We want a small six-axis collaborative arm with a two-finger gripper. It stands on a bench beside a fitter and hands over tools and small parts: a folding multitool, a knife, a bracket. We're a specialist maker and sell about 2,500 a year through dealers. They also do the repairs, so a dealer must be able to swap one bad joint on site with hand tools. Aim for €6,000 in parts and assembly.

It should reach 500 mm and carry 3 kg on the tool flange, which leaves 2 kg for the fingers, 150 mm out from the flange. Base, shoulder and elbow turn at 180°/s, the wrists at 360°/s. All joints need a full turn each way, except the elbow, where 140° each way is enough, and the last wrist joint, which must turn endlessly for dealers' own screwdriving tools. The gripper takes flat and round work up to 75 mm wide, grips with 200 N, and mustn't let go when the power fails. No joint may sag more than 2° then either. One person lifts arm and gripper onto the bench, so keep them under 12 kg. It works without a fence, to ISO 10218-1 and ISO/TS 15066, in workshop dust and splashes (IP54 for the arm).

Things you can't change: the tool flange is ISO 9409-1-50-4-M6, with an 8-pin M8 socket on its side. Our own stands take four M6 screws on a 110 mm circle. Dealers' benches and the stands of other arms have M8 holes, four on a 148, 180 or 356 mm circle or six on a 420 mm one; stay within 500 mm across there. Our control box gives 48 V for the arm, about 125 W in ordinary work, and 24 V for the gripper. Leave room for a small camera by the fingers, and for an M6 fibre-optic sensor that can be added without drilling the arm.

## Design

## What the joints must hold

The joints work hardest with the arm stretched out level. Take first the gripper pointing straight outward. Shoulder to elbow is 243.65 mm, elbow to wrist 213.25 mm, and the flange lies 81.9 mm beyond. With the load 150 mm further out, 2 kg hangs 689 mm from the shoulder: 2 × 9.81 × 0.689 = 13.5 N m. Gripper and camera, 1.06 kg at about 590 mm, add 6 N m. The arm's own weight adds an estimated 18 N m, so the shoulder holds about 37.5 N m. Tilting the wrist by 20° swings the load out to 704 mm and makes it 38. The same sum gives about 19 N m at the elbow and 7 N m at the first wrist joint. The base turns about a vertical axis and carries no weight in torque, but its bearing takes all this as tilt, about 40 N m with the arm's sideways offset.

## One joint layout in three sizes

Dealers must swap joints and the cost is tight, so all six joints share one layout: large at base and shoulder, medium at the elbow, small in the wrists. Barrels are 90, 75 and 64 mm across.

Direct drive loses at once: 38 N m is 76 times what the 60 mm motor gives. A planetary reducer of 101 to 1 needs at least two stages in the length, and its sun gear stands where the wires should pass. A strain wave gear does it in one stage round a hollow shaft.

The large motor gives 0.5 N m, times 101 about 50 N m before gear losses; the joint is rated at 38 N m continuously and 56 at peak. The medium joint gives 22 and 28 N m, the small one 7 and 12. At full speed the motors turn at 3,030 rpm, in the wrists at 6,060. One crossed roller bearing round the gear carries each output; the large one is specified for 90 N m of tilt against the base's 40. A sudden stop of the shoulder can pass on up to 100, so the bearing is also specified for 120 in a sudden stop, and that case is to be tested.

Each joint has an encoder on the motor shaft and an absolute one on a tube that comes back from the output. Comparing the two, and watching motor current, lets the controller notice a push against a person.

## Folding past the upper arm

A forked elbow would keep both arm tubes in one plane, but needs a special joint with bearings on both sides. Instead the forearm runs 92.8 mm beside the upper arm. Between the 66 and 54 mm tubes that leaves 92.8 − 33 − 27 = 32.8 mm. The elbow folds 162° each way before the first wrist joint meets the shoulder.

The upper tube has a 56 mm bore. At 38 N m its bending stress is 38,000 / 13,600 = 2.8 MPa, so strength doesn't set its 5 mm wall. Both tubes are turned from thick aluminium tube, because their ends flare out to the housings.

## Holding still without power

A friction brake on the motor shaft would need a magnet that pulls off its full spring force, about 105 N in the large joints. A pin that rises into the path of a sprung steel star needs only a 0.5 N solenoid. From rest, three arms stop a large or medium joint within 120 / 101 = 1.2°, two arms a wrist within 180 / 101 = 1.8°.

The star sits between two friction linings and slips before the gear is harmed. In the large joint, 105 N × 2 faces × 0.3 × 9.05 mm × 101 gives 58 N m. With friction up to 0.45 and 15% spread in the spring it lies between 49 and 100 N m: above the 38 it must hold and below the gear's momentary 147.

## Wires through turning joints

Four wires, two for 48 V and two for the bus, pass from board to board through a 7 mm bore in each joint. Slip rings everywhere would cost six units and wear. A turn each way can be taken as twist: the wires lie loose over 120 mm in base and shoulder, 3° per millimetre, and over 90 mm in the first two wrists, 4° per millimetre. Their life at that twist has to be tested. Only the last joint turns endlessly, so only it has a slip ring, with four ways. That feeds the M8 socket. Gripper and camera need eight wires, so their cable runs outside the arm.

## A grip that stays shut

At 200 N a pad, the finger levers need 2 × 200 × 56.8 / 11.8 = 1.9 kN on the drive. An air cylinder at 6 bar would need a 64 mm bore in a 75 mm casing, plus a hose, and would let go when the air does. A Tr10 × 2 screw has a lead angle of 4°, which greased bronze on steel holds by friction: a coefficient of about 0.1 is enough for 6°. A flat 50 mm gear motor turns it, and its nut pulls both cranks through clevises.

Each finger is a linkage that springs and a stop keep parallel for flat work. When the inner link meets round work first, the fingertip folds in round it. The pads open to 85 mm.

The links are milled aluminium, with 7075 for the cranks. Pins run in PTFE-lined bushes, and in acetal ones where the inner links pivot on the casing.

## Benches, stands and sensors

A foot big enough for a 420 mm bolt circle would be heavy and useless on our own stands. So the foot is 128 mm across with four M6 screws on 110 mm, and a separate 440 mm aluminium plate carries all the M8 patterns. The camera sits on a 75 mm coupling between flange and gripper. The fibre sensor gets a printed nylon frame that clamps round the flange.

## Making 15,000 housings a year

Milling a large housing from solid starts with a block of 90 × 108 × 104 mm, 2.7 kg, most of it chips. Die casting in A380 suits six housings an arm. It asks for draft, walls of about 2.4 mm, and about half a millimetre of stock where bearings, stator and seams are machined. Caps are injection-moulded PP. Foot, tubes, flanges and shafts are turned; brake stars and washers are stamped. Gears, motors, ball bearings, encoders and solenoids are bought.

Each turning seam has a PTFE ring that a foam ring presses against the housing. Rubber bands cover the seam screws, and foam gaskets lie under the caps.

## Assembly and service

Each joint is built and tested on the bench with its own wires. The arm then goes together from the foot outward: push the spigot home, tighten the radial screws, pull the rubber band over them, join the plugs. Only at the tool flange, and between the elbow joint and the cast elbow, is the plug joined first. The caps close after that, and the sensor frame, coupling and gripper come last. A dealer opens the caps and reverses this at both ends of a bad joint.

## Check against the brief

- Reach: met, 243.65 + 213.25 + 85.35 = 542 mm to the flange's axis, against 500.
- Payload: met at the elbow (19 of 22 N m). At their worst angles the shoulder needs all its 38 N m and the first wrist joint all its 7, so long holds there are to be tested for heat. With 2 kg in the fingers the flange carries 2 + 1.06 = 3.06 kg, slightly over the 3 asked. The sums above count the gripper at its full 1.06 kg, but don't show that shoulder and first wrist joint hold it: at the worst tilt neither has anything left, and the arm's own weight is an estimate. That share has to be worked out from weighed parts; if a sum then passes the rating, the gripper must get lighter or the motor stronger.
- Speeds: motors chosen for them; to be tested under load.
- Travel: met by the bare arm's joints, though over a bench the upper arm meets the top before the shoulder has made its full turn. With the gripper on, its outside cable lets the joints turn only as far as it has slack, and the last joint isn't endless. The sensor frame reaches 96 mm from the tool's axis, so it also limits how far the wrist folds. The controller needs narrower limits for both, set anew each time the cable is draped; does the buyer want full turns with the gripper on?
- Sag: met from standstill, 1.2° and 1.8°. Missed at full speed: a wrist can turn 3° in the 9 ms that the pin takes to rise, 5° until its star is caught, and the other joints 1.6 + 1.2 = 2.8°. The linings then slip further, by an estimated 20° or more in a loaded shoulder on its way down. A capacitor on the 48 V line must let the motors halt the arm first. Its size, from the time and energy that this halt takes, and its place in the arm have to be worked out.
- Gripper: 85 mm for work of 75, met. So is its 24 V supply: it draws at most 1.2 A behind the box's 2 A fuse. An estimated 260 N a pad at motor peak, and holding without power, are to be tested.
- Mass: not shown yet. Arm and gripper come to an estimated 9.8 + 1.06 = 10.9 kg of the 12, and must be weighed with the capacitor in. The cable to the control box stays on and adds 1.2 kg; whoever lifts that too has 12.1 kg, just over, so the manual must have its coil go onto the bench before the arm, as must the 4.07 kg plate.
- Flange, socket, stand and bench patterns: met; the plate is 440 mm across, within the 500.
- Camera and sensor: met, no drilling.
- 125 W, IP54 and both safety standards: to be tested. The grip's 200 N fails ISO/TS 15066, which allows a trapped finger 140 N. So the controller must close with at most 140 N, and give more only at the work's known width and once the work has proved harder than a finger, which can be as thick as the knife. Until a trial shows that it can tell the two apart, this stays missed. The screw must also turn back by hand without power. That is missed too: its free end lies under the palm, where a trapped finger is in the key's way, so a way in from the side has to be worked out. The knife is drawn with its blade out, which no force limit makes safe: it must travel with the blade drawn in.
- Joint swap: to be tested by a dealer; the layout allows it.
- 2,500 a year: met by the choice of processes, though a printed frame is dear at that number and must be redrawn for moulding if most arms get one.
- Cost: not costed; quotes and assembly times must be set against the €6,000. The shared layout, cast housings, stamped brake and single slip ring serve it.

Weak spots that stay open: the output bearings are specials, slimmer than catalogue ones, so their maker must confirm the tilt they bear. Each brake needs a shim picked for its slip torque. A wrist's brake star caught at full speed is estimated at 1,200 MPa in 1,600 MPa strip, which needs a life test. The capacitor would spare it most such catches.

The model below has neither the capacitor nor a way to turn the gripper's screw by hand yet; both must be in before it is released.

design.py (build123d, millimetres) builds the pieces and their assembly, and ends with product, the parts list, where each made piece names the folder of its shop programs. Part 1 of 4:

FILE: design.py
"""Six-axis collaborative arm, 3 kg and 500 mm, with a two-finger adaptive gripper."""

import functools
import math
from dataclasses import dataclass

from build123d import *


# ---------------------------------------------------------------- axes and pose
SHOULDER_HEIGHT, SHOULDER_OFFSET, UPPER_ARM, FOREARM = 151.9, 119.8, 243.65, 213.25
WRIST_OFFSET, WRIST_STEP, FLANGE_STEP = 112.35, 85.35, 81.9
ELBOW_OFFSET = SHOULDER_OFFSET + WRIST_STEP - WRIST_OFFSET
FOOT_TURN, BASE_TURN, SHOULDER_TURN, ELBOW_TURN = -105, 180, 210.5, 99.5
WRIST_TURNS = (129, 100.5, -104)
CONTROLLER_ANGLES = (105, -59.5, -80.5, 39, -79.5)
JOINT_LIMITS = (360, 360, 162, 360, 360)  # each way; wrist 3 is endless; the elbow's controller allows 360 too, but at 162 wrist 1 meets the shoulder
GRIP = 29.5  # of the cranks, from fully open

# ---------------------------------------------------------------- threads and fits
PITCH = {2: 0.4, 2.5: 0.45, 3: 0.5, 4: 0.7, 5: 0.8, 6: 1, 8: 1.25}
CLEAR = {2: 2.4, 2.5: 2.9, 3: 3.4, 4: 4.5, 5: 5.5, 6: 6.6, 8: 9}
CAP_HEAD = {2: (3.8, 1.5), 2.5: (4.5, 2), 3: (5.5, 2.5), 4: (7, 3), 5: (8.5, 4), 6: (10, 5)}  # ISO 4762: head, key
BUTTON_HEAD = {2.5: (4.7, 1.4, 1.5), 3: (5.7, 1.65, 2)}  # ISO 7380: head, height, key
SUNK_HEAD = 2.24  # ISO 10642: head over thread
SLIP, RUNNING, BOND, TIGHT, DRIVEN, PUSHED = 0.04, 0.03, 0.05, 0.02, 0.05, 0.1  # on the diameter; the last is for plastics in metal
STOCK, CAST_DRAFT, LEAD_IN, EDGE_BREAK = 0.5, 1.5, 0.4, 0.5
SLOT_RUN = 0.8  # by which a dowel's slot is longer than wide

# ---------------------------------------------------------------- joint modules
# A module's z runs from its output to its cap, x along its branch; the origin is where the two cross.
SEAM_GAP, BAND_T, BAND_PROUD, BAND_STRETCH, HEAD_SINK, SLIDE_RING_T = 2, 1.2, 0.2, 0.25, 0.1, 1
HOUSING_WALL, SLEEVE_WALL, WEB, RIB, SOCKET_LEDGE = 2.4, 3, 3.5, 2.5, 2.5
WINDOW_WIDE, WINDOW_FROM, WINDOW_BROW = 22, -6, 4  # the way from the branch to the board, for wires with their plugs on
GEAR_BOSS, GEAR_TAP, BEARING_PLATE_T = 12, 9, 1
SHAFT_D, SHAFT_BORE, CAM_BORE, PRESS = 15, 11, 16, 0.01  # ISO 286 fits m5 on the shaft and M6 in the housing
TUBE_D, TUBE_BORE, TUBE_THREAD, TUBE_TOP, TUBE_FLARE, FINE_PITCH = 10, 7, 9, 19, 0.4, 0.5
FRONT_BEARING, REAR_BEARING, BEARING_W = (SHAFT_D, 17.9, 24), (17, 19.9, 26), 5  # bore, land, outside; their rubber seals keep the gear's grease from the brake
BEARING_SEAT, FLOATING_SEAT, BEARING_LIP_D, BEARING_LIP = REAR_BEARING[2] - PRESS, FRONT_BEARING[2] + 0.02, 23, 1
PRELOAD_ROOM, WAVE_SQUEEZE, CLUTCH_SQUEEZE = 0.8, 0.3, 1
STACK_TOP, MAGNET_OVER, STATOR_ENTRY = -4, 2, 0.6
STAR_Z, STAR_T, STAR_BORE, STAR_HUB_D, ARM_ROOT, ARM_TIP, ARM_BLEND, ARM_EDGE = 1.7, 1, 15.2, 21, 8, 2.2, 12, 0.8
LINING_T, CLUTCH_WASHER_T, CLUTCH_D, CLUTCH_FLATS, CLUTCH_PLAY = 0.5, 0.5, 22, 14.1, 0.1
WASHER_HIGH, SHIM_T, CIRCLIP_T, CIRCLIP_GROOVE = 1.2, 0.5, 1, 14.3
LINING_ZS = (STAR_Z - LINING_T, STAR_Z + STAR_T)
CLUTCH_Z, WAVE_Z = STAR_Z - LINING_T - CLUTCH_WASHER_T, STAR_Z + STAR_T + LINING_T + CLUTCH_WASHER_T
CIRCLIP_Z = WAVE_Z + WASHER_HIGH + SHIM_T
BRAKE_AT, BRAKE_SEAT, BRAKE_FLOOR, BRAKE_STROKE, BRAKE_BOSS = 120, -1.5, -19.5, 3, 8.5
PIN_D, PIN_STEM, PIN_HEAD_D, PIN_HEAD, PIN_FLAT = 5, 13, 9, 2.2, 2.2  # the last is from the axis to the vent flat
SPRING_D, SPRING_WIRE, SPRING_COILS, SPRING_FREE = 4.2, 0.25, 10, 11  # 0.17 N with the pin up, 0.33 N with it down
SPRING_FITTED = BRAKE_SEAT - PIN_STEM - BRAKE_FLOOR
SOLENOID_D, SOLENOID_L, SOLENOID_NOSE = 10, 16, 6
RING_D, RING_W, RING_SEAT_D, MOTOR_RING_Z, OUTPUT_RING_Z = 26, 2.5, 14, 7.5, 14.5  # encoder rings
READER_AT, READER_FROM, READER_TO, READER_WIDE, READER_HIGH = 240, 13.4, 19.5, 17, 4.5
READER_HOLES, READER_PEGS, PEG_D, PEG_L = [(16.5, -6), (16.5, 6)], [(16.5, -2.3), (16.5, 2.3)], 2, 1.4
DECK_Z, DECK_T, BUSH_D = 11, 3, 12  # the plate that carries readers and solenoid
POSTS, POST_D, STANDOFF_AF, LOWER_STANDOFF, STUD = (60, 180, 300), 6, 5.5, 8, 6
DECK_PINS, DECK_PIN_D, DECK_PIN_L = (90, 270), 3, 8
GUIDE_GAP, GUIDE_T, GUIDE_WIDE, GUIDE_LOW, GUIDE_FOOT, GUIDE_SCREW_IN, GUIDE_SCREW_Y = 0.7, 1.4, 26, -0.5, 7.5, 4.5, 7
HORN_Y, HORN_Z, HORN_WIDE, HORN_WAIST, HORN_NECK, HORN_HEAD = 6.5, 27.5, 7, 4, 4, 2  # the tie lies in its neck, over the board
BOARD_Z, BOARD_T, BOARD_BORE = DECK_Z + DECK_T + LOWER_STANDOFF, 1.6, 10.4
BOARD_TOP = BOARD_Z + BOARD_T
GROMMET_LIP, SLEEVE_BORES, SLEEVE_T, TONGUE_FROM, LONG_TIE_Z, SHORT_TIE_Z = 1, (7.5, 5), 1.2, 1.5, 51, 38.5  # wire grommets
SLIP_RING_D, SLIP_RING_TOP, SLIP_RING_HOLES = 10, 37, [(0, -8), (0, 8)]
SLIP_RING_SEAT, SLIP_RING_SPIGOT = 7.2, 5  # reamed into the small wire tube
SLIP_RING_FLOOR = TUBE_TOP - SLIP_RING_SPIGOT - 1
CAP_WALL, CAP_DRAFT, CAP_CROWN, CAP_LIP, CAP_LIP_HIGH, CAP_NOTCH, NOTCH_BLEND = 2, 2, 1.5, 1.4, 3, 7, 0.8
SKIRT_HIGH, SKIRT_PLAY, SKIRT_OPEN = 2.5, 0.2, 50
PANEL_FROM, PANEL_ARC, PANEL_PROUD = 132, 40, 0.6  # on the elbow's cap
GASKET_T, GASKET_FITTED = 1.5, 1


@dataclass(frozen=True)
class Size:
    name: str
    r: float  # of barrel and branch
    out: float  # to the barrel's output end
    branch: float  # to the branch's end
    band: float  # width of the flat ring, and depth of a seam's socket
    spigot: float  # diameter at a seam
    seam: tuple  # screws: count, thread, length, distance from the seam
    rim: tuple  # the slanted rear rim: height on the axis, angle
    cap: tuple  # top, edge radius, length of the standoffs under it
    post_r: float  # of standoffs and cap screws
    gear: tuple  # diameters of flexspline, circular spline and output bearing
    gear_widths: tuple  # circular spline, output bearing, flexspline's flange
    gear_screws: tuple  # count, thread, length, radius
    out_screws: tuple  # the same, through the circular spline
    motor: tuple  # stator's diameter, stack, end winding, air gap's diameter, rotor's bore, slots
    clutch: tuple  # sheet, nested turns and force of the wave washer on the brake's linings
    arms: int  # of the brake star

    gear_z = property(lambda s: -s.out)
    bearing_z = property(lambda s: s.gear_z + s.gear_widths[0])
    plate_z = property(lambda s: s.gear_z + sum(s.gear_widths))
    web_z = property(lambda s: s.plate_z + BEARING_PLATE_T)
    seam_z = property(lambda s: -s.out - SEAM_GAP)
    flange_z = property(lambda s: s.seam_z - s.band)
    stator_r = property(lambda s: s.motor[0] / 2)
    stack_z = property(lambda s: STACK_TOP - s.motor[1])
    star_r = property(lambda s: s.stator_r + 1.5)
    brake_r = property(lambda s: s.stator_r + 4)
    board_r = property(lambda s: s.r - 3)
    flat_x = property(lambda s: s.r - 10.5)  # board and reader plate end here, and the wires rise beyond
    rim_low = property(lambda s: s.rim[0] - s.r * tan(s.rim[1]))
    cap_seat = property(lambda s: BOARD_TOP + s.cap[2] + CAP_WALL)


LARGE = Size("Large", 45, 55.3, 62.5, 10.5, 80, (8, 4, 10, 5), (30, 22), (58.5, 9, 28), 37,
             (51, 70, 84), (7.5, 18, 3), (12, 3, 30, 39), (8, 3, 25, 31), (60, 10, 4.5, 43, 33, 18), (0.2, 4, 105), 3)
MEDIUM = Size("Medium", 37.5, 45, 56.5, 8, 66, (8, 3, 8, 3.8), (25, 22), (55.5, 10, 25), 30.5,
              (43, 59, 71), (5, 11.5, 2), (6, 3, 20, 32.5), (8, 3, 16, 26), (50, 11, 4, 35, 26, 18), (0.2, 2, 53), 3)
SMALL = Size("Small", 32, 40.35, 43, 8, 56, (6, 3, 8, 3.8), (27, 13), (45.5, 6, 12), 25.5,
             (28, 41, 58), (5, 10, 2), (6, 2.5, 20, 26), (6, 2.5, 16, 17.7), (40, 8, 3.6, 25.5, 17, 12), (0.18, 1, 19), 2)
SIZES = (LARGE, MEDIUM, SMALL)

# ---------------------------------------------------------------- foot, links, tool flange
PLATE_D, PLATE_T = 440, 10
PLATE_HOLES = [(90, 4, -8), (74, 4, 27), (178, 4, 65), (210, 6, 58)]  # for the table and other arms: radius, count, first angle
FOOT_D, FOOT_SKIRT, FOOT_NECK, FOOT_ROOM_D = 128, 20, 79, 93
FOOT_H = SHOULDER_HEIGHT + LARGE.seam_z
FOOT_PCD, FOOT_SEAT, FOOT_POCKET_D, FOOT_PIN_D, FOOT_PIN_DEEP, FOOT_LIP_D, FOOT_LIP_Z = 110, 21, 11, 5, 8, 6, 32.5  # the bolts end inside the plate
CABLE_D, CABLE_Z, GROMMET_D, GROMMET_SQUEEZE, CLIP_TAB = 8, 8, 11, 0.3, 2
INLET_WALL, INLET_FROM, INLET_TO, INLET_ROOF = 4, -10, 16, 15
FOOT_CLIP, FOOT_CLIP_X = (CABLE_D, INLET_ROOF - CABLE_Z, 9, 11, 4), 51  # cable, its height over the seat, width, reach, screw
FLANGE_CLIP, FLANGE_CLIP_X, FLANGE_CLIP_TAP = (2.8, 2.5, 6, 5.5, 2.5), 18, 5  # as the foot's
EARTH_X, EARTH_Z, EARTH_WIDE = -53, 8, 12
UPPER_TUBE_D, FOREARM_TUBE_D, UPPER_TUBE_BORE, FOREARM_TUBE_BORE = 66, 54, 56, 45
ELBOW_END, ELBOW_INSIDE, ELBOW_WALL = 51, 5, 3
ELBOW_TOP = ELBOW_OFFSET + MEDIUM.seam_z
TOOL_D, TOOL_PCD, TOOL_RECESS_D, TOOL_RECESS, TOOL_PIN_D, TOOL_TAP = 63, 50, 31.5, 6.2, 6, 10  # ISO 9409-1-50-4-M6
TOOL_POSITION = 0.025  # zone of pilot and pin hole, in the flange and in the coupling
TOOL_LENGTH = FLANGE_STEP + SMALL.seam_z
TOOL_ROOM_D, TOOL_FLOOR, TOOL_LEDGE_D, TOOL_LEDGE = 38, -8, 50, -15
TOOL_BOARD_D, TOOL_BOARD_HOLES = 49, [(-21.5, 0), (21.5, 0)]
TOOL_PLUGS = {"arm": (0, -13), "socket": (0, 11)}
TOOL_SOCKET_Z, TOOL_SOCKET_SEAT, TOOL_SOCKET_PAD = -23, 30.5, 12

# ---------------------------------------------------------------- coupling and sensor frame
GRIPPER_D, COUPLING_T, COUPLING_LIP, COUPLING_LIP_D, COUPLING_PILOT, COUPLING_SEAT, COUPLING_POCKET_D = 75, 10, 2, 72.6, 3, 3.5, 10.5
GRIPPER_SCREWS = [(x, y) for x in (-27, 27) for y in (-18.5, 18.5)]
POD_WIDE, POD_FROM, POD_OUT, POD_ROUND, POD_SHELF, POD_TOP, POD_SCREWS = 64, 27, 50, 12, 3, 20, [(-22, -39), (22, -39)]
ENTRY_X, ENTRY_WIDE, ENTRY_Z, ENTRY_SCREW, ENTRY_T, LEAD_D, GUARD_D, GUARD_L = 40, 26, 5.5, 9, 1.5, 5, 7.2, 46
WELL_FROM, WELL_TO, WELL_WIDE, WELL_FLOOR, CHANNEL_WIDE = -23, 24, 20, 2, 8
CONTACT_X, CONTACT_PITCH, CONTACT_FLANGE = -17, 2.54, 1.5
CONTACT_PEGS, CONTACT_SCREWS = [(0, -5), (0, 5)], [(6, -6.8), (6, 6.8)]
WELL_CLIP, WELL_CLIP_X = (LEAD_D, ENTRY_Z - WELL_FLOOR, 6, 6.5, 2.5), 12
INDEX_AT, INDEX_R, INDEX_D, INDEX_L, INDEX_PROUD = 160, 32.5, 3, 12, 5  # lets the gripper on one way round only
FRAME_FRONT, FRAME_DEEP, FRAME_WIDE, FRAME_TOP, FRAME_LOW, FRAME_BAR = -13, 22, 100, 82, 58, 3.5
FRAME_POST, FRAME_SLOPE, COLLAR_WALL, LEG_GAP, TIE_WIDE, TIE_Z = 16.5, 12.5, 4, 15, 2.5, -16
PINCH_Y, PINCH_Z, PINCH_BOSS, LEG_T = 40.1, -17.7, 4, 3
BEAM_Y, BEAM_HOLE, WRAP_HOLE = 69.5, 6.4, 10
BEAM_Z = FRAME_FRONT - FRAME_DEEP / 2

# ---------------------------------------------------------------- gripper: x across the fingers, z out from the coupling
CRANK_PIVOT, INNER_PIVOT = (30.6, 55), (12.6, 61.5)
CRANK_L, OUTER_L, CRANK_OPEN, GRIP_TRAVEL, WRAP = 31.7, 47.4, -7.3, 46, 29
INNER_L = math.hypot(CRANK_L, OUTER_L)
LINK_R, CRANK_W, TONGUE, LINK_W, TIP_W, SIDE_PLAY, FORK_DEEP, FORK_RELIEF = 5, 12, 13, 27, 13, 0.4, 9, 4
CHEEK_IN, CHEEK_OUT, CHEEK_L, CHEEK_RUN = 17, 19.5, 14, 25
MAIN_PIN, LINK_PIN, PIN_LEAD_IN = 5, 4, 0.3
MAIN_BUSH, LINK_BUSH, BUSH_L = 7, 5.5, 10  # ISO 3547 wrapped bushes, with the bores that they have once pressed in
TIP_BACK, TIP_TOP, TIP_SCREWS = 6, 42, (13.5, 29.5)
PAD_FROM, PAD_L, PAD_W, PAD_ROUND, FINGERTIP_T, PAD_T = 7, 37.5, 22, 4, 6, 1.5
CASING_WALL, CASING_DRAFT, SHOULDER_LOW, SHOULDER_HIGH, HEAD_W, PALM_Z, PALM_W = 2.5, 0.75, 34, 44.5, 25, 72, 26
CASING_SEAT, SHOULDER_BLEND, CRANK_SLOT_X, CRANK_SLOT_Z = 31, 3, 18, 48
LAMP_AT, LAMP_Z, LAMP_D = 88, 6.5, 2.8
# A self-locking screw draws a nut down; two clevises on the nut's trunnions pull the cranks' tails, and the fingers close.
TAIL_L, TAIL_AT, TAIL_R, TAIL_W = 12.5, 160, 3.75, 5.8
CLEVIS_L, CLEVIS_THROAT, CLEVIS_GAP, TRUNNION_D, TRUNNION_END = 13, 7, 6, 8, 23.5
NUT_L, NUT_W, NUT_BELOW, NUT_ABOVE = 28, 14, 5, 10
NUT_STOP_Z = CRANK_PIVOT[1] + TAIL_L * math.sin(math.radians(TAIL_AT + CRANK_OPEN)) - CLEVIS_L + NUT_ABOVE  # the nut meets the casing at fully open
SCREW_D, SCREW_PITCH, SCREW_NECK, SCREW_BUSH, STOP_BOSS = 10, 2, 7.4, (6, 8, 6), (16, 11.4)  # Tr10 x 2; the bush's bore, outside and length
HUB_D, HUB_T, HUB_PCD, HUB_PILOT = 25, 2.5, 17, (8, 1.5)  # the screw's flange on the motor's output
GEAR_MOTOR_D, GEAR_MOTOR_L, GEAR_MOTOR_TOP, GEAR_MOTOR_SEAT = 50, 24, 30, 27
MOTOR_EARS, EAR_R, EAR_WIDE, EAR_T, EAR_SEAT_D = (72, 122, 252, 302), 29, 7, 3, 10
GRIPPER_BOARD_Z, GRIPPER_BOARD_D, GRIPPER_BOARD_R, GRIPPER_BOARD_POSTS, GRIPPER_PLUG_X = 3, 67, 30, (97, 277), 29
COIL_R, COIL_WIRE, COIL_PITCH, COIL_TURNS, COIL_Z, COIL_HOOK, HOOK_HOLE = 5, 0.8, 0.83, 4.5, 12.85, 9.5, 2.5
COIL_WIND_UP = 100  # degrees at fully open: a finger's two springs give 99 N mm there, at 1050 MPa, and 53 N mm closed
HEAD_SIDE, PHALANX_BUSH_D, PHALANX_BUSH_BORE = 12.4, 8, 5.1  # the press closes the bore to 5.06
CRANK_PIN_L, PIN_GROOVE_D, PIN_GROOVE_W = 29, 3.6, 0.9  # a groove near each end takes a finger spring's leg

UP = (Align.CENTER, Align.CENTER, Align.MIN)
DOWN = (Align.CENTER, Align.CENTER, Align.MAX)
CUT = Mode.SUBTRACT


# ---------------------------------------------------------------- sketches and patterns
def tan(angle):
    return math.tan(math.radians(angle))


def polar(radius, angle):
    return radius * math.cos(math.radians(angle)), radius * math.sin(math.radians(angle))


def outline(corners, plane=Plane.XY):
    """A sketch through corners (u, v); a third number rounds that corner."""
    with BuildSketch(mode=Mode.PRIVATE) as sketch:
        with BuildLine():
            Polyline([c[:2] for c in corners], close=True)
        make_face()
        for u, v, radius in (c for c in corners if len(c) == 3):
            fillet(sketch.vertices().sort_by_distance((u, v, 0))[0], radius)
    return plane * sketch.sketch


def profile(*corners):
    """Half of a round piece's section: corners (radius, z)."""
    return outline(corners, Plane.XZ)


def ring(bore, outside, low, high):
    return profile((bore / 2, low), (outside / 2, low), (outside / 2, high), (bore / 2, high))


def spoke(start, end, wide, z):
    """The plan of a boss whose middle is at x = start, and which runs out into a wall."""
    with BuildSketch(Plane.XY.offset(z), mode=Mode.PRIVATE) as sketch:
        SlotCenterPoint(((start + end) / 2, 0), (start, 0), wide)
    return sketch.sketch


def dowel_slot(place, wide):
    """For the second of two dowels: it points at the first, so that it clocks the piece whatever their distance"""
    with BuildSketch(Plane(place), mode=Mode.PRIVATE) as sketch:
        SlotCenterToCenter(SLOT_RUN, wide)
    return sketch.sketch


def circle_of(count, radius, z, first=0):
    return [Rot(0, 0, first + k * 360 / count) * Pos(radius, 0, z) for k in range(count)]


def radial(angle, radius, z):
    """A place on a cylinder, with its z pointing outward."""
    return Rot(0, 0, angle) * Pos(radius, 0, z) * Rot(0, 90, 0)


def seam_places(size, radius):
    """The screws of a seam whose mouth is at z = 0, with the socket below."""
    count, _, _, depth = size.seam
    return [radial((k + 0.5) * 360 / count, radius, -depth) for k in range(count)]


def gear_places(size, z):
    return circle_of(size.gear_screws[0], size.gear_screws[3], z, 30)


def post_places(size, z):
    return [Rot(0, 0, angle) * Pos(size.post_r, 0, z) for angle in POSTS]


def deck_pin_places(size, z):
    return [Rot(0, 0, angle) * Pos(size.post_r, 0, z) for angle in DECK_PINS]


def branch_mouth(size):
    return Pos(size.branch, 0, 0) * Rot(0, 90, 0)


def rim_plane(size, lift=0):
    return Plane(Pos(0, 0, size.rim[0]) * Rot(0, -size.rim[1], 0)).offset(lift)


def socket_profile(size):
    seat, bore = size.r - BAND_T, size.spigot / 2
    return profile((0, -size.band), (bore, -size.band), (bore, -LEAD_IN), (bore + LEAD_IN, 0), (seat, 0), (seat, -size.band), (size.r + 1, -size.band), (size.r + 1, 2), (0, 2))


@functools.cache
def socket_cut(size):
    """What is cut from the receiving side of a seam: end face, socket, seat of the flat ring, countersunk holes."""
    seat, bore, thread = size.r - BAND_T, size.spigot / 2, size.seam[1]
    with BuildPart(mode=Mode.PRIVATE) as cut:
        revolve(socket_profile(size), Axis.Z)
        cone = (SUNK_HEAD * thread - CLEAR[thread]) / 2 + HEAD_SINK
        with Locations(*seam_places(size, seat)):
            Cylinder(CLEAR[thread] / 2, seat - bore + 1, align=DOWN)
        with Locations(*seam_places(size, seat - cone)):
            Cone(CLEAR[thread] / 2, CLEAR[thread] / 2 + cone + 0.1, cone + 0.1, align=UP)
    return cut.part


# ---------------------------------------------------------------- housings
@functools.cache
def housing_skin(size):
    """Barrel and branch as one body, with a blend that widens from the crotch to the flanks."""
    low, high, end = -size.out - STOCK, size.r + 25, size.branch + STOCK
    sections = []
    for step in range(-11, 12):
        half, y = polar(size.r, 8 * step)
        blend = min(size.branch - size.band - size.r - 0.3, 6) + 0.42 * (size.r - half)
        corners = [(-half, low), (half, low), (half, -half, blend), (end, -half), (end, half), (half, half, blend), (half, high), (-half, high)]
        sections.append(outline(corners, Plane.XZ.offset(y)))
    with BuildPart(mode=Mode.PRIVATE) as skin:
        loft(sections)
        split(bisect_by=rim_plane(size), keep=Keep.BOTTOM)
    return skin.part


@functools.cache
def gear_room(size):
    """The hollow for the gear and the shaft's bearing, as cast"""
    low, floor, top = -size.out - STOCK - 1, size.web_z - STOCK, size.web_z + BEARING_W + BEARING_LIP
    mouth, hole = size.gear[2] / 2 - STOCK / 2, BEARING_LIP_D / 2 - STOCK
    with BuildPart(mode=Mode.PRIVATE) as room:
        revolve(profile((0, low), (mouth, low), (mouth - (floor - low) * tan(CAST_DRAFT), floor, 1), (hole + 1.8, floor), (hole, top), (0, top)), Axis.Z)
    return room.part


@functools.cache
def motor_room(size):
    """The hollow under the cap, as cast round the stator's sleeve, the screw bosses and the posts"""
    top, floor, hub = size.r + 10, size.web_z + WEB, size.web_z + BEARING_W + BEARING_LIP
    wall, sleeve, bore = size.r - HOUSING_WALL, size.stator_r + SLEEVE_WALL, size.stator_r - STOCK
    hub_r, lean = REAR_BEARING[2] / 2 + 2.5, tan(1)
    with BuildPart(mode=Mode.PRIVATE) as room:
        revolve(profile((0, hub), (hub_r, hub), (hub_r + 0.3, floor, 0.8), (bore - 0.9, floor, 0.8), (bore - 0.4, size.stack_z), (bore, STACK_TOP),
                        (sleeve - 0.4, STACK_TOP), (sleeve + 0.2, floor, 1), (wall + (floor - size.rim[0]) * lean, floor, 1),
                        (wall + (top - size.rim[0]) * lean, top), (0, top)), Axis.Z)
        bosses = [(30 + k * 360 / size.gear_screws[0], size.stator_r + 4.2, POST_D, size.web_z + GEAR_BOSS) for k in range(size.gear_screws[0])]
        bosses = [boss for boss in bosses if boss[0] not in (*POSTS, *DECK_PINS, BRAKE_AT)]
        bosses += [(angle, size.post_r, POST_D, DECK_Z + STOCK) for angle in POSTS + DECK_PINS] + [(BRAKE_AT, size.brake_r + 0.5, BRAKE_BOSS, BRAKE_SEAT - 0.3)]
        for angle, start, wide, height in bosses:
            extrude(Rot(0, 0, angle) * spoke(start, size.r + 2, wide + 2 * (height - floor + 1) * lean, floor - 1), height - floor + 1, taper=1, mode=CUT)
        for angle in POSTS + DECK_PINS if size.post_r - POST_D / 2 > sleeve else ():
            extrude(Rot(0, 0, angle) * spoke(sleeve + 0.3, size.post_r, 2 * RIB, floor - 1), STACK_TOP - floor, taper=1, mode=CUT)
        with Locations((*polar(size.brake_r, BRAKE_AT), BRAKE_FLOOR + 1)):
            Cone(PIN_D / 2 - 2 * STOCK, PIN_D / 2 - STOCK, BRAKE_SEAT - BRAKE_FLOOR - 1, align=UP)
    return room.part


@functools.cache
def branch_room(size):
    """The ribbed hollow of the branch and its window, as cast"""
    inner, ledge, end = size.spigot / 2 - 2 * STOCK, size.branch - size.band + STOCK, size.branch + STOCK + 1
    floor, brow = round(math.sqrt(size.r**2 - (inner - 2) ** 2), 1), size.spigot / 2 - WINDOW_BROW
    with BuildPart(mode=Mode.PRIVATE) as room:
        revolve(outline([(floor, 0), (floor, inner - (ledge - floor) * tan(CAST_DRAFT)), (ledge, inner), (end, inner + 0.7), (end, 0)]), Axis.X)
        Cylinder(size.r, 3 * size.r, rotation=(0, 0, 180), mode=CUT)
        for angle in (-40, 0, 40):
            with BuildSketch(Plane.YZ.offset(floor - 1)):
                Rectangle(2 * size.r, RIB + 1, rotation=angle)
            extrude(amount=size.r - floor - 1.5, taper=2, mode=CUT)
        with BuildSketch(Plane.YZ.offset(ledge + 1)):
            with Locations((0, (WINDOW_FROM + brow) / 2)):
                RectangleRounded(WINDOW_WIDE, brow - WINDOW_FROM, 5)
        extrude(amount=size.r - 8 - ledge, taper=2 * CAST_DRAFT)
    return room.part


def make_housing(size):
    with BuildPart() as housing:
        add(housing_skin(size))
        for room in (gear_room(size), motor_room(size), branch_room(size)):
            add(room, mode=CUT)
        seat, lip = (size.gear[2] + SLIP) / 2, size.web_z + BEARING_W
        revolve(profile((0, -size.out - 2), (size.r + 1, -size.out - 2), (size.r + 1, -size.out), (seat + LEAD_IN, -size.out), (seat, LEAD_IN - size.out),
                        (seat, size.web_z), (BEARING_SEAT / 2 + LEAD_IN, size.web_z), (BEARING_SEAT / 2, size.web_z + LEAD_IN), (BEARING_SEAT / 2, lip),
                        (BEARING_LIP_D / 2, lip), (BEARING_LIP_D / 2, lip + 2), (0, lip + 2)), Axis.Z, mode=CUT)
        stator, entry, deck = size.stator_r + BOND / 2, size.stator_r + STATOR_ENTRY, size.board_r + 0.2
        revolve(profile((0, size.stack_z), (stator, size.stack_z), (stator, STACK_TOP - LEAD_IN), (stator + LEAD_IN, STACK_TOP), (entry, STACK_TOP),
                        (entry, DECK_Z), (deck, DECK_Z), (deck, DECK_Z + 1), (0, DECK_Z + 1)), Axis.Z, mode=CUT)
        add(branch_mouth(size) * socket_cut(size), mode=CUT)
        with Locations(*gear_places(size, size.web_z)):
            Cylinder(size.gear_screws[1] / 2, GEAR_TAP, align=UP, mode=CUT)
        with Locations(*post_places(size, DECK_Z)):
            Cylinder(1.5, STUD, align=DOWN, mode=CUT)
        with Locations(*deck_pin_places(size, DECK_Z)):
            Cylinder((DECK_PIN_D - TIGHT) / 2, DECK_PIN_L - DECK_T, align=DOWN, mode=CUT)
        with Locations((*polar(size.brake_r, BRAKE_AT), BRAKE_FLOOR)):
            Cylinder(PIN_D / 2, BRAKE_SEAT - BRAKE_FLOOR + 1, align=UP, mode=CUT)
    return housing.part


def rim_ellipse(size, radius, plane=Plane.XY):
    """Where the slanted rim's plane cuts a cylinder."""
    with BuildSketch(plane, mode=Mode.PRIVATE) as section:
        Ellipse(radius / math.cos(math.radians(size.rim[1])), radius)
    return section.sketch


def cap_side(size, z):
    return size.r + 0.6 - (z - size.rim_low) * tan(CAP_DRAFT)


def cap_profile(size, inset):
    top, edge, _ = size.cap
    low, brim = size.rim_low - 5, top - CAP_CROWN - inset
    skirt = lambda z: cap_side(size, z) - inset
    with BuildSketch(Plane.XZ, mode=Mode.PRIVATE) as sketch:
        with BuildLine():
            Polyline((0, top - inset), (0, low), (skirt(low), low), (skirt(brim), brim))
            TangentArc((0, top - inset), (skirt(brim), brim), tangent=(1, 0))
        make_face()
        fillet(sketch.vertices().sort_by_distance((size.r, brim, 0))[0], edge - inset)
    return sketch.sketch


@functools.cache
def cap_body(size, inset=0):
    """The cap's outside, or with an inset the room inside it."""
    with BuildPart(mode=Mode.PRIVATE) as body:
        revolve(cap_profile(size, inset), Axis.Z)
        for angle in POSTS:
            extrude(Rot(0, 0, angle) * spoke(size.post_r, size.r + 6, CAP_NOTCH + 2 * inset, size.cap_seat - inset), 12, taper=-3, mode=CUT)
            if not inset:
                fillet(body.edges(Select.NEW).filter_by_position(Axis.Z, size.cap_seat + 0.1, size.cap[0]), NOTCH_BLEND)
        if not inset:
            if size is MEDIUM:
                low, high = size.rim_low, size.cap[0] - CAP_CROWN - size.cap[1]
                panel = profile((size.r - 1.5, low), (cap_side(size, low) + PANEL_PROUD, low), (cap_side(size, high - 4) + PANEL_PROUD, high - 4), (size.r - 1.5, high))
                revolve(Rot(0, 0, PANEL_FROM) * panel, Axis.Z, PANEL_ARC)
            seat = rim_plane(size, GASKET_FITTED)
            sections = lambda *rows: [Pos(0, 0, rise) * rim_ellipse(size, size.r + over, seat) for rise, over in rows]
            loft(sections((-SKIRT_HIGH - 1, CAP_LIP - 0.12), (0, CAP_LIP), (CAP_LIP_HIGH - 1.2, CAP_LIP - 0.1), (CAP_LIP_HIGH - 0.4, CAP_LIP - 0.5), (CAP_LIP_HIGH + 0.3, -1.2)), ruled=True)
            split(bisect_by=seat.offset(-SKIRT_HIGH), keep=Keep.TOP)
            # The lip's skirt goes over the housing's rim, takes side knocks and holds the gasket; it runs out toward the branch.
            loft(sections((-SKIRT_HIGH - 1, SKIRT_PLAY + 0.12), (0, SKIRT_PLAY)), ruled=True, mode=CUT)
            start, far = polar(size.r, SKIRT_OPEN)[0], 2 * size.r
            extrude(seat.location * outline([(start, 0), (far, 0), (far, -2 * SKIRT_HIGH), (start - 4 * SKIRT_HIGH, -2 * SKIRT_HIGH)], Plane.XZ), far, both=True, mode=CUT)
    return body.part


def make_cap(size):
    with BuildPart() as cap:
        add(cap_body(size))
        add(cap_body(size, CAP_WALL), mode=CUT)
        with Locations(*post_places(size, size.cap_seat)):
            Cylinder(CLEAR[3] / 2, 3 * CAP_WALL, mode=CUT)
    return cap.part


def make_cap_gasket(size):
    """Self-adhesive closed-cell foam rubber on the housing's rim, which the cap squeezes by a third when it sits on its standoffs."""
    with BuildPart() as gasket:
        with BuildSketch():
            add(rim_ellipse(size, size.r + SKIRT_PLAY))
            add(rim_ellipse(size, size.r - HOUSING_WALL - 0.4), mode=CUT)
        extrude(amount=GASKET_T)
    return gasket.part


def make_flat_ring(size):
    """With the bore that it has before it is stretched onto its seat."""
    with BuildPart() as band:
        revolve(ring(2 * (size.r - BAND_T - BAND_STRETCH), 2 * (size.r + BAND_PROUD), -size.band, 0), Axis.Z)
    return band.part


def slide_ring_profile(size):
    return ring(size.spigot + 0.3, 2 * size.r, 0, SLIDE_RING_T)


def make_slide_ring(size):
    with BuildPart() as slide:
        revolve(slide_ring_profile(size), Axis.Z)
    return slide.part


def make_seam_seal(size):
    """Closed-cell foam rubber, squeezed by a third: it keeps the slide ring shut against the housing."""
    with BuildPart() as seal:
        with BuildSketch():
            Circle(size.r)
            Circle(size.spigot / 2 - 0.1, mode=CUT)
        extrude(amount=GASKET_T)
    return seal.part


# ---------------------------------------------------------------- foot, tubes, elbow, tool flange
def foot_bolts(z):
    return circle_of(4, FOOT_PCD / 2, z, 45)


def foot_lips():
    return [place * radial(0, FOOT_POCKET_D / 2 + 1, 0) for place in foot_bolts(FOOT_LIP_Z)]


def foot_pins(z):
    return circle_of(2, FOOT_PCD / 2, z, 90)


def foot_slot():
    return dowel_slot(foot_pins(0)[1], FOOT_PIN_D + SLIP)


def plate_holes(radius, count, first):
    return circle_of(count, radius, 0, first - FOOT_TURN)


def make_mounting_plate():
    with BuildPart() as plate:
        with BuildSketch():
            Circle(PLATE_D / 2)
            for pattern in PLATE_HOLES:
                with Locations(*plate_holes(*pattern)):
                    Circle(CLEAR[8] / 2, mode=CUT)
            with Locations(*foot_pins(0)):
                Circle((FOOT_PIN_D - TIGHT) / 2, mode=CUT)
        extrude(amount=PLATE_T)
        chamfer(plate.edges().group_by(Axis.Z)[-1], EDGE_BREAK)
        with Locations(*foot_bolts(PLATE_T)):
            Hole(3)
    return plate.part


def foot_profile():
    r, bore, neck = LARGE.r, LARGE.spigot / 2 - SOCKET_LEDGE, FOOT_NECK - 8
    return profile((FOOT_ROOM_D / 2, 0), (FOOT_D / 2 - EDGE_BREAK, 0), (FOOT_D / 2, EDGE_BREAK), (FOOT_D / 2, FOOT_SKIRT, 40), (r, FOOT_NECK, 20), (r, FOOT_H),
                   (bore, FOOT_H), (bore, neck), (FOOT_ROOM_D / 2, neck - 22))


def inlet_outline():
    """The pocket in the foot's underside for the grommet's inner lip and the cable clip"""
    start, wall = FOOT_ROOM_D / 2 - 10, FOOT_D / 2 - INLET_WALL
    return outline([(start, INLET_FROM), (wall, INLET_FROM, 3.2), (wall, -INLET_FROM, 3.2), (wall - 2, INLET_TO, 3.2), (start, INLET_TO)])


def make_foot():
    with BuildPart() as foot:
        revolve(foot_profile(), Axis.Z)
        add(Pos(0, 0, FOOT_H) * socket_cut(LARGE), mode=CUT)
        with Locations(*foot_bolts(FOOT_SEAT)):
            Cylinder(FOOT_POCKET_D / 2, FOOT_NECK, align=UP, mode=CUT)
            Cylinder(CLEAR[6] / 2, FOOT_SEAT, align=DOWN, mode=CUT)
        with Locations(*foot_lips()):
            Cylinder(FOOT_LIP_D / 2, 3, align=DOWN, mode=CUT)  # blunts the knife edge where a pocket leaves the cone
        with Locations(foot_pins(0)[0]):
            Cylinder((FOOT_PIN_D + TIGHT) / 2, FOOT_PIN_DEEP, align=UP, mode=CUT)
        extrude(foot_slot(), FOOT_PIN_DEEP, mode=CUT)
        with Locations(radial(0, FOOT_ROOM_D / 2 - 1, CABLE_Z)):
            Cylinder(GROMMET_D / 2, 20, align=UP, mode=CUT)
        extrude(inlet_outline(), INLET_ROOF, dir=(0, 0, 1), mode=CUT)
        extrude(spoke(EARTH_X, EARTH_X / 2, EARTH_WIDE, 0), EARTH_Z, mode=CUT)  # the earth screw's seat, masked in the anodising bath
        with Locations((EARTH_X, 0, EARTH_Z), (FOOT_CLIP_X, FOOT_CLIP[3], INLET_ROOF)):
            Cylinder(2, 9.5, align=UP, mode=CUT)
    return foot.part


def tube_profile(length, tube_d, bore, first, last):
    """A tube from its first seam at z = 0 to its last: it flares to each housing and ends in a spigot."""
    def end(size):
        spigot, flare = (size.spigot - SLIP) / 2, size.r - tube_d / 2
        collar = 1.5 + flare / 2
        return [(bore / 2, 0.3 - size.band), (spigot - LEAD_IN, 0.3 - size.band), (spigot, 0.3 + LEAD_IN - size.band), (spigot, 0), (size.r, 0),
                (size.r, collar, 4), (tube_d / 2, collar + 1.1 * flare, 6)]
    return profile(*end(first), *[(r, length - z, *more) for r, z, *more in reversed(end(last))])


def tube_holes(length, first, last):
    return [(size, mouth * place) for size, mouth in ((first, Pos()), (last, Pos(0, 0, length) * Rot(180, 0, 0))) for place in seam_places(size, size.spigot / 2)]


UPPER_TUBE = (UPPER_ARM - LARGE.branch - MEDIUM.branch, UPPER_TUBE_D, UPPER_TUBE_BORE, LARGE, MEDIUM)
FOREARM_TUBE = (FOREARM - ELBOW_END - SMALL.branch, FOREARM_TUBE_D, FOREARM_TUBE_BORE, SMALL, SMALL)


def make_tube(length, tube_d, bore, first, last):
    with BuildPart() as tube:
        revolve(tube_profile(length, tube_d, bore, first, last), Axis.Z)
        for size, place in tube_holes(length, first, last):
            with Locations(place):
                Cylinder(size.seam[1] / 2, (size.spigot - bore) / 2 + 1, align=DOWN, mode=CUT)
    return tube.part


ELBOW_MOUTHS = ((MEDIUM, Pos(0, 0, ELBOW_TOP)), (SMALL, Pos(ELBOW_END, 0, 0) * Rot(0, 90, 0)))
ELBOW_BEND = Pos(MEDIUM.r + ELBOW_INSIDE, 0, SMALL.r + ELBOW_INSIDE)


def elbow_sections():
    """Planes and radii along the bend, from the elbow joint to the forearm; each plane's x points into the bend."""
    rows = []
    for step in range(13):
        share = step / 12
        radius = MEDIUM.r + (SMALL.r - MEDIUM.r) * share * share * (3 - 2 * share)
        rows.append((Plane(ELBOW_BEND * Rot(0, -90 * share, 0) * Pos(-ELBOW_INSIDE - radius, 0, 0)), radius))
    return rows


@functools.cache
def elbow_skin():
    with BuildPart(mode=Mode.PRIVATE) as skin:
        for plane, radius in elbow_sections():
            with BuildSketch(plane):
                Circle(radius)
        loft()
        ends = skin.faces().filter_by(GeomType.PLANE).sort_by(Axis.X)
        extrude(ends[0], ELBOW_TOP + STOCK - ELBOW_BEND.position.Z)
        extrude(ends[1], ELBOW_END + STOCK - ELBOW_BEND.position.X)
    return skin.part


@functools.cache
def elbow_rooms():
    """The hollows that two straight cores leave; the larger follows the outside of the bend, the smaller butts against it"""
    sections = elbow_sections()
    with BuildPart(mode=Mode.PRIVATE) as swept:
        for plane, radius in sections:
            with BuildSketch(plane):
                with Locations((-0.5, 0)):
                    Circle(radius + 2)
                Circle(radius - ELBOW_WALL, mode=CUT)
                split(bisect_by=Plane.YZ, keep=Keep.BOTTOM)
        loft()
    rooms = []
    for (size, mouth), deep in zip(ELBOW_MOUTHS, (70, 40)):
        socket, inner, ledge = size.spigot / 2 - STOCK, size.spigot / 2 - 1, STOCK - size.band
        with BuildPart(mode=Mode.PRIVATE) as room:
            revolve(mouth * profile((0, 2), (socket + 0.2, 2), (socket - 0.2, ledge), (inner, ledge), (inner - deep * tan(1), ledge - deep), (0, ledge - deep)), mouth.z_axis)
            add([swept.part, *rooms], mode=CUT)
        rooms.append(room.solids().sort_by(SortBy.VOLUME)[-1])
    return rooms


def make_elbow():
    with BuildPart() as elbow:
        add(elbow_skin())
        for room in elbow_rooms():
            add(room, mode=CUT)
        for size, mouth in ELBOW_MOUTHS:
            add(mouth * socket_cut(size), mode=CUT)
    return elbow.part


TOOL_MOUTH = Pos(0, 0, -TOOL_LENGTH) * Rot(180, 0, 0)


def tool_bolts(z):
    return circle_of(4, TOOL_PCD / 2, z, 45)


def tool_flange_profile():
    r, recess = TOOL_D / 2, TOOL_RECESS_D / 2
    return profile((0, -TOOL_RECESS), (recess, -TOOL_RECESS), (recess, -LEAD_IN), (recess + LEAD_IN, 0), (r - 0.5, 0), (r, -0.5), (r, -TOOL_LENGTH),
                   (TOOL_LEDGE_D / 2, -TOOL_LENGTH), (TOOL_LEDGE_D / 2, TOOL_LEDGE), (TOOL_ROOM_D / 2, TOOL_LEDGE), (TOOL_ROOM_D / 2, TOOL_FLOOR), (0, TOOL_FLOOR))


def make_tool_flange():
    with BuildPart() as flange:
        revolve(tool_flange_profile(), Axis.Z)
        add(TOOL_MOUTH * socket_cut(SMALL), mode=CUT)
        with Locations(*tool_bolts(0)):
            Cylinder(3, TOOL_TAP, align=DOWN, mode=CUT)
        with Locations((0, TOOL_PCD / 2)):
            Cylinder(TOOL_PIN_D / 2, TOOL_PIN_D + 1, align=DOWN, mode=CUT)
        with Locations(*[(x, y, TOOL_LEDGE) for x, y in TOOL_BOARD_HOLES]):
            Cylinder(1.25, 6, align=UP, mode=CUT)
        with Locations(radial(90, TOOL_SOCKET_SEAT, TOOL_SOCKET_Z)):
            Cylinder(TOOL_SOCKET_PAD / 2, 3, align=UP, mode=CUT)
            Cylinder(4, 8, align=DOWN, mode=CUT)  # M8 x 1
    return flange.part


# ---------------------------------------------------------------- inside a joint: made pieces
def out_places(size, z):
    return circle_of(size.out_screws[0], size.out_screws[3], z)


def out_screw_seat(size):
    return size.flange_z + size.out_screws[1] + 0.5


def out_screw_pocket(size):
    return CAP_HEAD[size.out_screws[1]][0] + 0.5


def seam_tap(size):
    """How deep a seam's screw needs its thread in the spigot."""
    return size.seam[2] - (size.r - BAND_T - size.spigot / 2) + 1


def output_flange_profile(size):
    r, low, face, pilot = (size.spigot - SLIP) / 2, size.flange_z, size.gear_z, (size.gear[1] + SLIP) / 2
    bore, seat = FLOATING_SEAT / 2, size.gear_z - BEARING_W - PRELOAD_ROOM
    return profile((TUBE_D / 2, low), (r - LEAD_IN, low), (r, low + LEAD_IN), (r, face + 1.5), (pilot + LEAD_IN, face + 1.5), (pilot, face + 1.5 - LEAD_IN),
                   (pilot, face), (bore + LEAD_IN, face), (bore, face - LEAD_IN), (bore, seat), (TUBE_D / 2, seat))


def flange_clip_place(size):
    """Under the flange of base and elbow a clip keeps the wires' twist from the plug pair in the seam."""
    return Pos(FLANGE_CLIP_X, 0, size.flange_z) * Rot(180, 0, 0)


def make_output_flange(size):
    with BuildPart() as flange:
        revolve(output_flange_profile(size), Axis.Z)
        with Locations(*out_places(size, out_screw_seat(size))):
            Cylinder(CLEAR[size.out_screws[1]] / 2, 15, align=UP, mode=CUT)
            Cylinder(out_screw_pocket(size) / 2, 5, align=DOWN, mode=CUT)
        with Locations((0, 0, size.seam_z)), Locations(*seam_places(size, size.spigot / 2)):
            Cylinder(size.seam[1] / 2, seam_tap(size), align=DOWN, mode=CUT)
        if size is not SMALL:
            with Locations(flange_clip_place(size) * Pos(0, -FLANGE_CLIP[3])):
                Cylinder(FLANGE_CLIP[4] / 2, FLANGE_CLIP_TAP, align=DOWN, mode=CUT)
    return flange.part


def bearing_plate_outline(size):
    with BuildSketch(mode=Mode.PRIVATE) as plan:
        Circle((size.gear[2] - LEAD_IN) / 2)
        with Locations(*gear_places(size, 0)):
            add(spoke(0, 2 * size.gear_screws[1], CLEAR[size.gear_screws[1]], 0), mode=CUT)
        fillet([v for v in plan.vertices() if math.hypot(v.X, v.Y) > size.gear_screws[3] + 1 and abs(v.Y) > 0.1], 0.8)
    return plan.sketch


def make_bearing_plate(size):
    """Clamped under the flexspline's flange, it shuts the rear bearing's outer ring in against the wave generator's pull."""
    with BuildPart() as plate:
        extrude(bearing_plate_outline(size), BEARING_PLATE_T)
        Hole(BEARING_LIP_D / 2)
    return plate.part


def wire_tube_profile(size):
    """Pressed into the output flange up to its collar; a nut clamps the encoder ring on its shoulder; both mouths are flared for the wires."""
    low, land, bore = size.flange_z, size.gear_z - BEARING_W - PRELOAD_ROOM, TUBE_BORE / 2
    seat, r, nose = (TUBE_D + DRIVEN) / 2, (TUBE_D - SLIP) / 2, (TUBE_THREAD - TIGHT) / 2
    throat = SLIP_RING_SEAT / 2 if size is SMALL else bore
    reamed = [(throat, SLIP_RING_FLOOR), (bore, SLIP_RING_FLOOR - throat + bore)] if size is SMALL else []
    return profile((bore + 2 * TUBE_FLARE, low - 1), (TUBE_D / 2 + 1, low - 1), (TUBE_D / 2 + 1, low), (seat, low), (seat, land), (r, land + 0.3),
                   (r, OUTPUT_RING_Z), (nose, OUTPUT_RING_Z), (nose, TUBE_TOP - 0.3), (nose - 0.3, TUBE_TOP),
                   (bore + TUBE_FLARE, TUBE_TOP), (throat, TUBE_TOP - (bore + TUBE_FLARE - throat) / tan(30)), *reamed, (bore, low - 1 + 2 * TUBE_FLARE / tan(30)))


def make_wire_tube(size):
    with BuildPart() as tube:
        revolve(wire_tube_profile(size), Axis.Z)
    return tube.part


def shaft_journals(size):
    """Diameter, start and end of the seats of front bearing, wave generator and rear bearing: each part passes the seats before its own."""
    steps = (size.gear_z - BEARING_W, size.gear_z + 1, size.web_z + 0.2, size.web_z + BEARING_W)
    return [(bore + PRESS, start, stop) for bore, start, stop in zip((FRONT_BEARING[0], CAM_BORE, REAR_BEARING[0]), steps, steps[1:])]


def motor_shaft_profile(size, groove=True, grinding=0):
    """Three stepped journals, collar, rotor seat, brake journal, encoder seat."""
    low, shoulder, rotor_z, top = size.gear_z - BEARING_W, size.web_z + BEARING_W, size.stack_z - MAGNET_OVER, MOTOR_RING_Z + RING_W
    r, seat, land, end = SHAFT_D / 2, (size.motor[4] - SLIP) / 2, REAR_BEARING[1] / 2 - 0.2, (RING_SEAT_D + TIGHT) / 2 + grinding
    journals = [corner for across, start, _ in shaft_journals(size) for corner in ((across / 2 + grinding - 0.5, start), (across / 2 + grinding, start + 0.5))]
    notch = [(r, CIRCLIP_Z - 0.1), (CIRCLIP_GROOVE / 2, CIRCLIP_Z - 0.1), (CIRCLIP_GROOVE / 2, CIRCLIP_Z + CIRCLIP_T), (r, CIRCLIP_Z + CIRCLIP_T)]
    return profile((SHAFT_BORE / 2, low), *journals, (journals[-1][0], shoulder), (land, shoulder), (land, rotor_z - 1.5),
                   (seat + 1.5, rotor_z - 1.5), (seat + 1.5, rotor_z), (seat, rotor_z), (seat, CLUTCH_Z - 0.3), (seat - 0.3, CLUTCH_Z), (r, CLUTCH_Z),
                   *(notch if groove else []), (r, MOTOR_RING_Z), (end, MOTOR_RING_Z), (end, top - 0.3), (end - 0.3, top), (SHAFT_BORE / 2, top))


def make_motor_shaft(size):
    with BuildPart() as shaft:
        revolve(motor_shaft_profile(size), Axis.Z)
        with Locations(*circle_of(2, CLUTCH_FLATS / 2, CLUTCH_Z)):
            Box(SHAFT_D, SHAFT_D, MOTOR_RING_Z, align=(Align.MIN, Align.CENTER, Align.MIN), mode=CUT)  # drive the clutch washers
    return shaft.part

def star_outline(size):
    """Hardened strip of 1600 MPa, with few arms, which taper so as to spring along their whole length.
    Caught at full speed, an arm bears 1200 MPa in the wrists and under 1000 in the other joints."""
    hub = STAR_HUB_D / 2
    root = math.sqrt(hub**2 - (ARM_ROOT / 2) ** 2)
    arm = outline([(root, -ARM_ROOT / 2), (size.star_r, -ARM_TIP / 2, ARM_EDGE), (size.star_r, ARM_TIP / 2, ARM_EDGE), (root, ARM_ROOT / 2)])
    with BuildSketch(mode=Mode.PRIVATE) as star:
        Circle(hub)
        with PolarLocations(0, size.arms):
            add(arm)
        fillet(star.vertices().sort_by_distance((0, 0, 0))[:2 * size.arms], ARM_BLEND)
    return star.sketch


def make_brake_star(size):
    with BuildPart() as star:
        extrude(star_outline(size), STAR_T)
        Hole(STAR_BORE / 2)
    return star.part


def clutch_washer_bore():
    with BuildSketch(mode=Mode.PRIVATE) as bore:
        Circle((SHAFT_D + CLUTCH_PLAY) / 2)
        Rectangle(CLUTCH_FLATS + CLUTCH_PLAY, CLUTCH_D, mode=Mode.INTERSECT)
    return bore.sketch


def make_clutch_washer():
    """Turns with the shaft on its two flats, so that the brake can slip only on its linings."""
    with BuildPart() as washer:
        with BuildSketch():
            Circle(CLUTCH_D / 2)
            add(clutch_washer_bore(), mode=CUT)
        extrude(amount=CLUTCH_WASHER_T)
    return washer.part


def brake_pin_corners(grinding=0):
    r = (PIN_D - SLIP) / 2
    return [(0, -PIN_STEM), (r - 0.2, -PIN_STEM), (r + grinding, 0.2 + grinding - PIN_STEM), (r + grinding, 0), (PIN_HEAD_D / 2, 0), (PIN_HEAD_D / 2, PIN_HEAD), (0, PIN_HEAD)]


def make_brake_pin():
    """A flat along the whole stem lets the air in and out of the blind hole under it."""
    with BuildPart() as pin:
        revolve(profile(*brake_pin_corners()), Axis.Z)
        with Locations((PIN_FLAT, 0, 0)):
            Box(PIN_D, PIN_D, PIN_STEM, align=(Align.MIN, Align.CENTER, Align.MAX), mode=CUT)
    return pin.part


def make_brake_spring():
    with BuildPart() as spring:
        revolve(ring(SPRING_D - 2 * SPRING_WIRE, SPRING_D, 0, SPRING_FITTED), Axis.Z)
    return spring.part


def deck_outline(size, notches):
    """A disc with a flat toward the branch, and notches (angle, radius, width) from its edge."""
    with BuildSketch(mode=Mode.PRIVATE) as deck:
        Circle(size.board_r)
        split(bisect_by=Plane.YZ.offset(size.flat_x), keep=Keep.BOTTOM)
        for angle, start, wide in notches:
            add(Rot(0, 0, angle) * spoke(start, size.r + 5, wide, 0), mode=CUT)
        fillet(deck.vertices(), 1.5)
    return deck.sketch


LEAD_NOTCH = (READER_AT, 26.5, 9)


def guide_screws(size, z):
    return [Pos(size.flat_x + GUIDE_GAP - GUIDE_SCREW_IN, y, z) for y in (-GUIDE_SCREW_Y, GUIDE_SCREW_Y)]


def deck_slot(size):
    return dowel_slot(deck_pin_places(size, 0)[1], DECK_PIN_D + TIGHT)


def make_reader_plate(size):
    with BuildPart() as plate:
        extrude(deck_outline(size, [LEAD_NOTCH]), DECK_T)
        Hole(BUSH_D / 2)
        with Locations(*post_places(size, 0)):
            Hole(CLEAR[3] / 2)
        with Locations(deck_pin_places(size, 0)[0]):
            Hole((DECK_PIN_D + TIGHT) / 2)
        extrude(deck_slot(size), DECK_T, mode=CUT)
        for holes, across in ((READER_HOLES, CLEAR[2]), (READER_PEGS, PEG_D + TIGHT)):
            with Locations(Rot(0, 0, READER_AT)), Locations(*holes):
                Hole(across / 2)
        with Locations(polar(size.brake_r, BRAKE_AT)):
            Hole(SOLENOID_NOSE / 2)
        with Locations(*guide_screws(size, 0)):
            Hole(1.25)
    return plate.part


def guide_wall():
    """Shields the wires from the brake star. They are tied to its horn, beside which their plugs pass. x runs up from the reader plate's top face."""
    low, shoulder, neck = GUIDE_LOW - DECK_Z - DECK_T, GUIDE_T + 0.4, HORN_Z - HORN_NECK / 2 - DECK_Z - DECK_T
    horn = [(shoulder, HORN_WIDE / 2, 1), (neck, HORN_WIDE / 2, 0.7), (neck, HORN_WAIST / 2, 0.5), (neck + HORN_NECK, HORN_WAIST / 2, 0.5),
            (neck + HORN_NECK, HORN_WIDE / 2, 0.7), (neck + HORN_NECK + HORN_HEAD, HORN_WIDE / 2, 0.7)]
    half = lambda side: [(low, side * GUIDE_WIDE / 2, 3), (shoulder, side * GUIDE_WIDE / 2, 1), *[(x, HORN_Y + side * y, edge) for x, y, edge in horn]]
    return outline([*half(1), *reversed(half(-1))])


def make_wire_guide():
    """Its wall lies under z = 0, and its slotted foot stands on it."""
    slot = CLEAR[2.5] / 2
    with BuildPart() as guide:
        extrude(guide_wall(), GUIDE_T, dir=(0, 0, -1), taper=2)
        with BuildSketch():
            Rectangle(GUIDE_T, GUIDE_WIDE - 4, align=(Align.MIN, Align.CENTER))
        extrude(amount=GUIDE_FOOT, taper=0.5)
        with BuildSketch(Plane.YZ):
            with Locations((-GUIDE_SCREW_Y, GUIDE_SCREW_IN), (GUIDE_SCREW_Y, GUIDE_SCREW_IN)):
                Circle(slot)
                add(outline([(-slot, 0), (slot, 0), (slot + 0.2, GUIDE_FOOT), (-slot - 0.2, GUIDE_FOOT)]))
        extrude(amount=GUIDE_T, mode=CUT)
    return guide.part


def wire_grommet_top(tie_z):
    return tie_z - BOARD_TOP + HORN_NECK / 2 + GROMMET_LIP


def make_wire_grommet(tie_z):
    """Buttons into the board, which lies under z = 0. The wires turn freely in its sleeve, and are tied to the tongue on top, just under the cap."""
    (mouth, bore), low, top = (across / 2 for across in SLEEVE_BORES), -BOARD_T - GROMMET_LIP, wire_grommet_top(tie_z)
    neck, rim, tip, bead = BOARD_BORE / 2 + GROMMET_SQUEEZE / 2, BOARD_BORE / 2 + GROMMET_LIP, bore + SLEEVE_T, top - GROMMET_LIP
    with BuildPart() as grommet:
        revolve(profile((mouth, low), (neck - LEAD_IN, low), (neck + LEAD_IN, -BOARD_T), (neck, -BOARD_T), (neck, 0), (rim, 0), (rim, GROMMET_LIP, 0.5),
                        (mouth + SLEEVE_T, GROMMET_LIP, 0.5), (tip, bead - HORN_NECK), (tip, bead), (tip + LEAD_IN, top), (bore, top), (bore, bead - HORN_NECK)), Axis.Z)
        with Locations((TONGUE_FROM, 0, bead - HORN_NECK)):
            Box(BOARD_BORE, BOARD_BORE, 2 * HORN_NECK, align=(Align.MAX, Align.CENTER, Align.MIN), mode=CUT)
    return grommet.part


def make_drive_board(size):
    with BuildPart() as board:
        extrude(deck_outline(size, [LEAD_NOTCH, (BRAKE_AT, size.brake_r, SOLENOID_D + 1)]), BOARD_T)
        Hole(BOARD_BORE / 2)
        with Locations(*post_places(size, 0)):
            Hole(1.6)
        if size is SMALL:
            with Locations(*SLIP_RING_HOLES):
                Hole(1.1)
    return board.part


def plugs(size):
    """The middle of each socket on a drive board."""
    edge = size.flat_x - (5.5 if size is SMALL else 7)
    return {"motor": (edge, -10.5), "branch power": (edge, 1.5), "branch bus": (edge, 11), "tube power": (-15, -4.5), "tube bus": (-15, 5.5),
            "brake": (2, size.brake_r - 1), "motor encoder": (-14, -13.5), "output encoder": (-0.5, -21)}


# ---------------------------------------------------------------- inside a joint: bought units
def race_corners(size, play):
    """The gap between the output bearing's rings, upward: the crossed rollers' track lies inboard, behind the inner ring's blind holes."""
    r, track, wide = size.gear[1] / 2 + play, size.out_screws[3] + 1 + play, size.gear_widths[1]
    step, middle = size.bearing_z + wide / 2 + 0.5 + play, size.bearing_z + 0.75 * wide
    return [(r, size.bearing_z), (r, step), (track, step), (track, middle - 1.5), (track + 1.5, middle), (track, middle + 1.5), (track, size.bearing_z + wide - (0 if play else 0.6))]


def make_output_bearing_outer(size):
    with BuildPart() as outer:
        track = race_corners(size, 0.05)
        revolve(profile(*track, (size.gear[2] / 2, track[-1][1]), (size.gear[2] / 2, size.bearing_z)), Axis.Z)
        with Locations(*gear_places(size, size.web_z)):
            Hole(CLEAR[size.gear_screws[1]] / 2)
    return outer.part


def make_output_bearing_inner(size):
    with BuildPart() as inner:
        track, bore = race_corners(size, 0), size.gear[0] / 2 + 0.8
        revolve(profile(*track, (bore, track[-1][1]), (bore, size.bearing_z)), Axis.Z)
        with Locations(*out_places(size, size.bearing_z)):
            Cylinder(size.out_screws[1] / 2, size.gear_widths[1] / 2, align=UP, mode=CUT)
    return inner.part


def make_flexspline(size):
    cup, low, brim, flange = size.gear[0] / 2, size.gear_z + 0.4, size.plate_z - size.gear_widths[2], size.gear[1] / 2
    with BuildPart() as spline:
        revolve(profile((cup - 0.4, low), (cup + 0.4, low), (cup + 0.4, size.bearing_z), (cup, size.bearing_z + 1), (cup, brim), (size.gear[2] / 2, brim),
                        (size.gear[2] / 2, size.plate_z), (flange, size.plate_z), (flange, brim + 0.4), (cup - 0.4, brim + 0.4)), Axis.Z)
        with Locations(*gear_places(size, size.web_z)):
            Hole(CLEAR[size.gear_screws[1]] / 2)
    return spline.part


def make_circular_spline(size):
    with BuildPart() as spline:
        revolve(ring(size.gear[0] + 0.9, size.gear[1], size.gear_z, size.bearing_z), Axis.Z)
        with Locations(*out_places(size, size.bearing_z)):
            Hole(CLEAR[size.out_screws[1]] / 2)
    return spline.part


def make_wave_generator(size):
    """Cam and flexible bearing on a hub that reaches from one shaft bearing to the other."""
    bore, cam, low = (CAM_BORE - TIGHT) / 2, size.gear[0] / 2 - 0.43, size.gear_z + 0.6
    nose, hub = FRONT_BEARING[1] / 2 - 0.1, REAR_BEARING[1] / 2 - 0.1
    with BuildPart() as generator:
        revolve(profile((bore, size.gear_z), (nose, size.gear_z), (nose, low), (cam, low), (cam, size.bearing_z), (cam - 1, size.bearing_z),
                        (cam - 1, size.bearing_z - 0.6), (cam - 2.6, size.bearing_z - 0.6), (cam - 2.6, size.bearing_z), (hub, size.bearing_z),
                        (hub, size.web_z), (bore, size.web_z)), Axis.Z)
    return generator.part
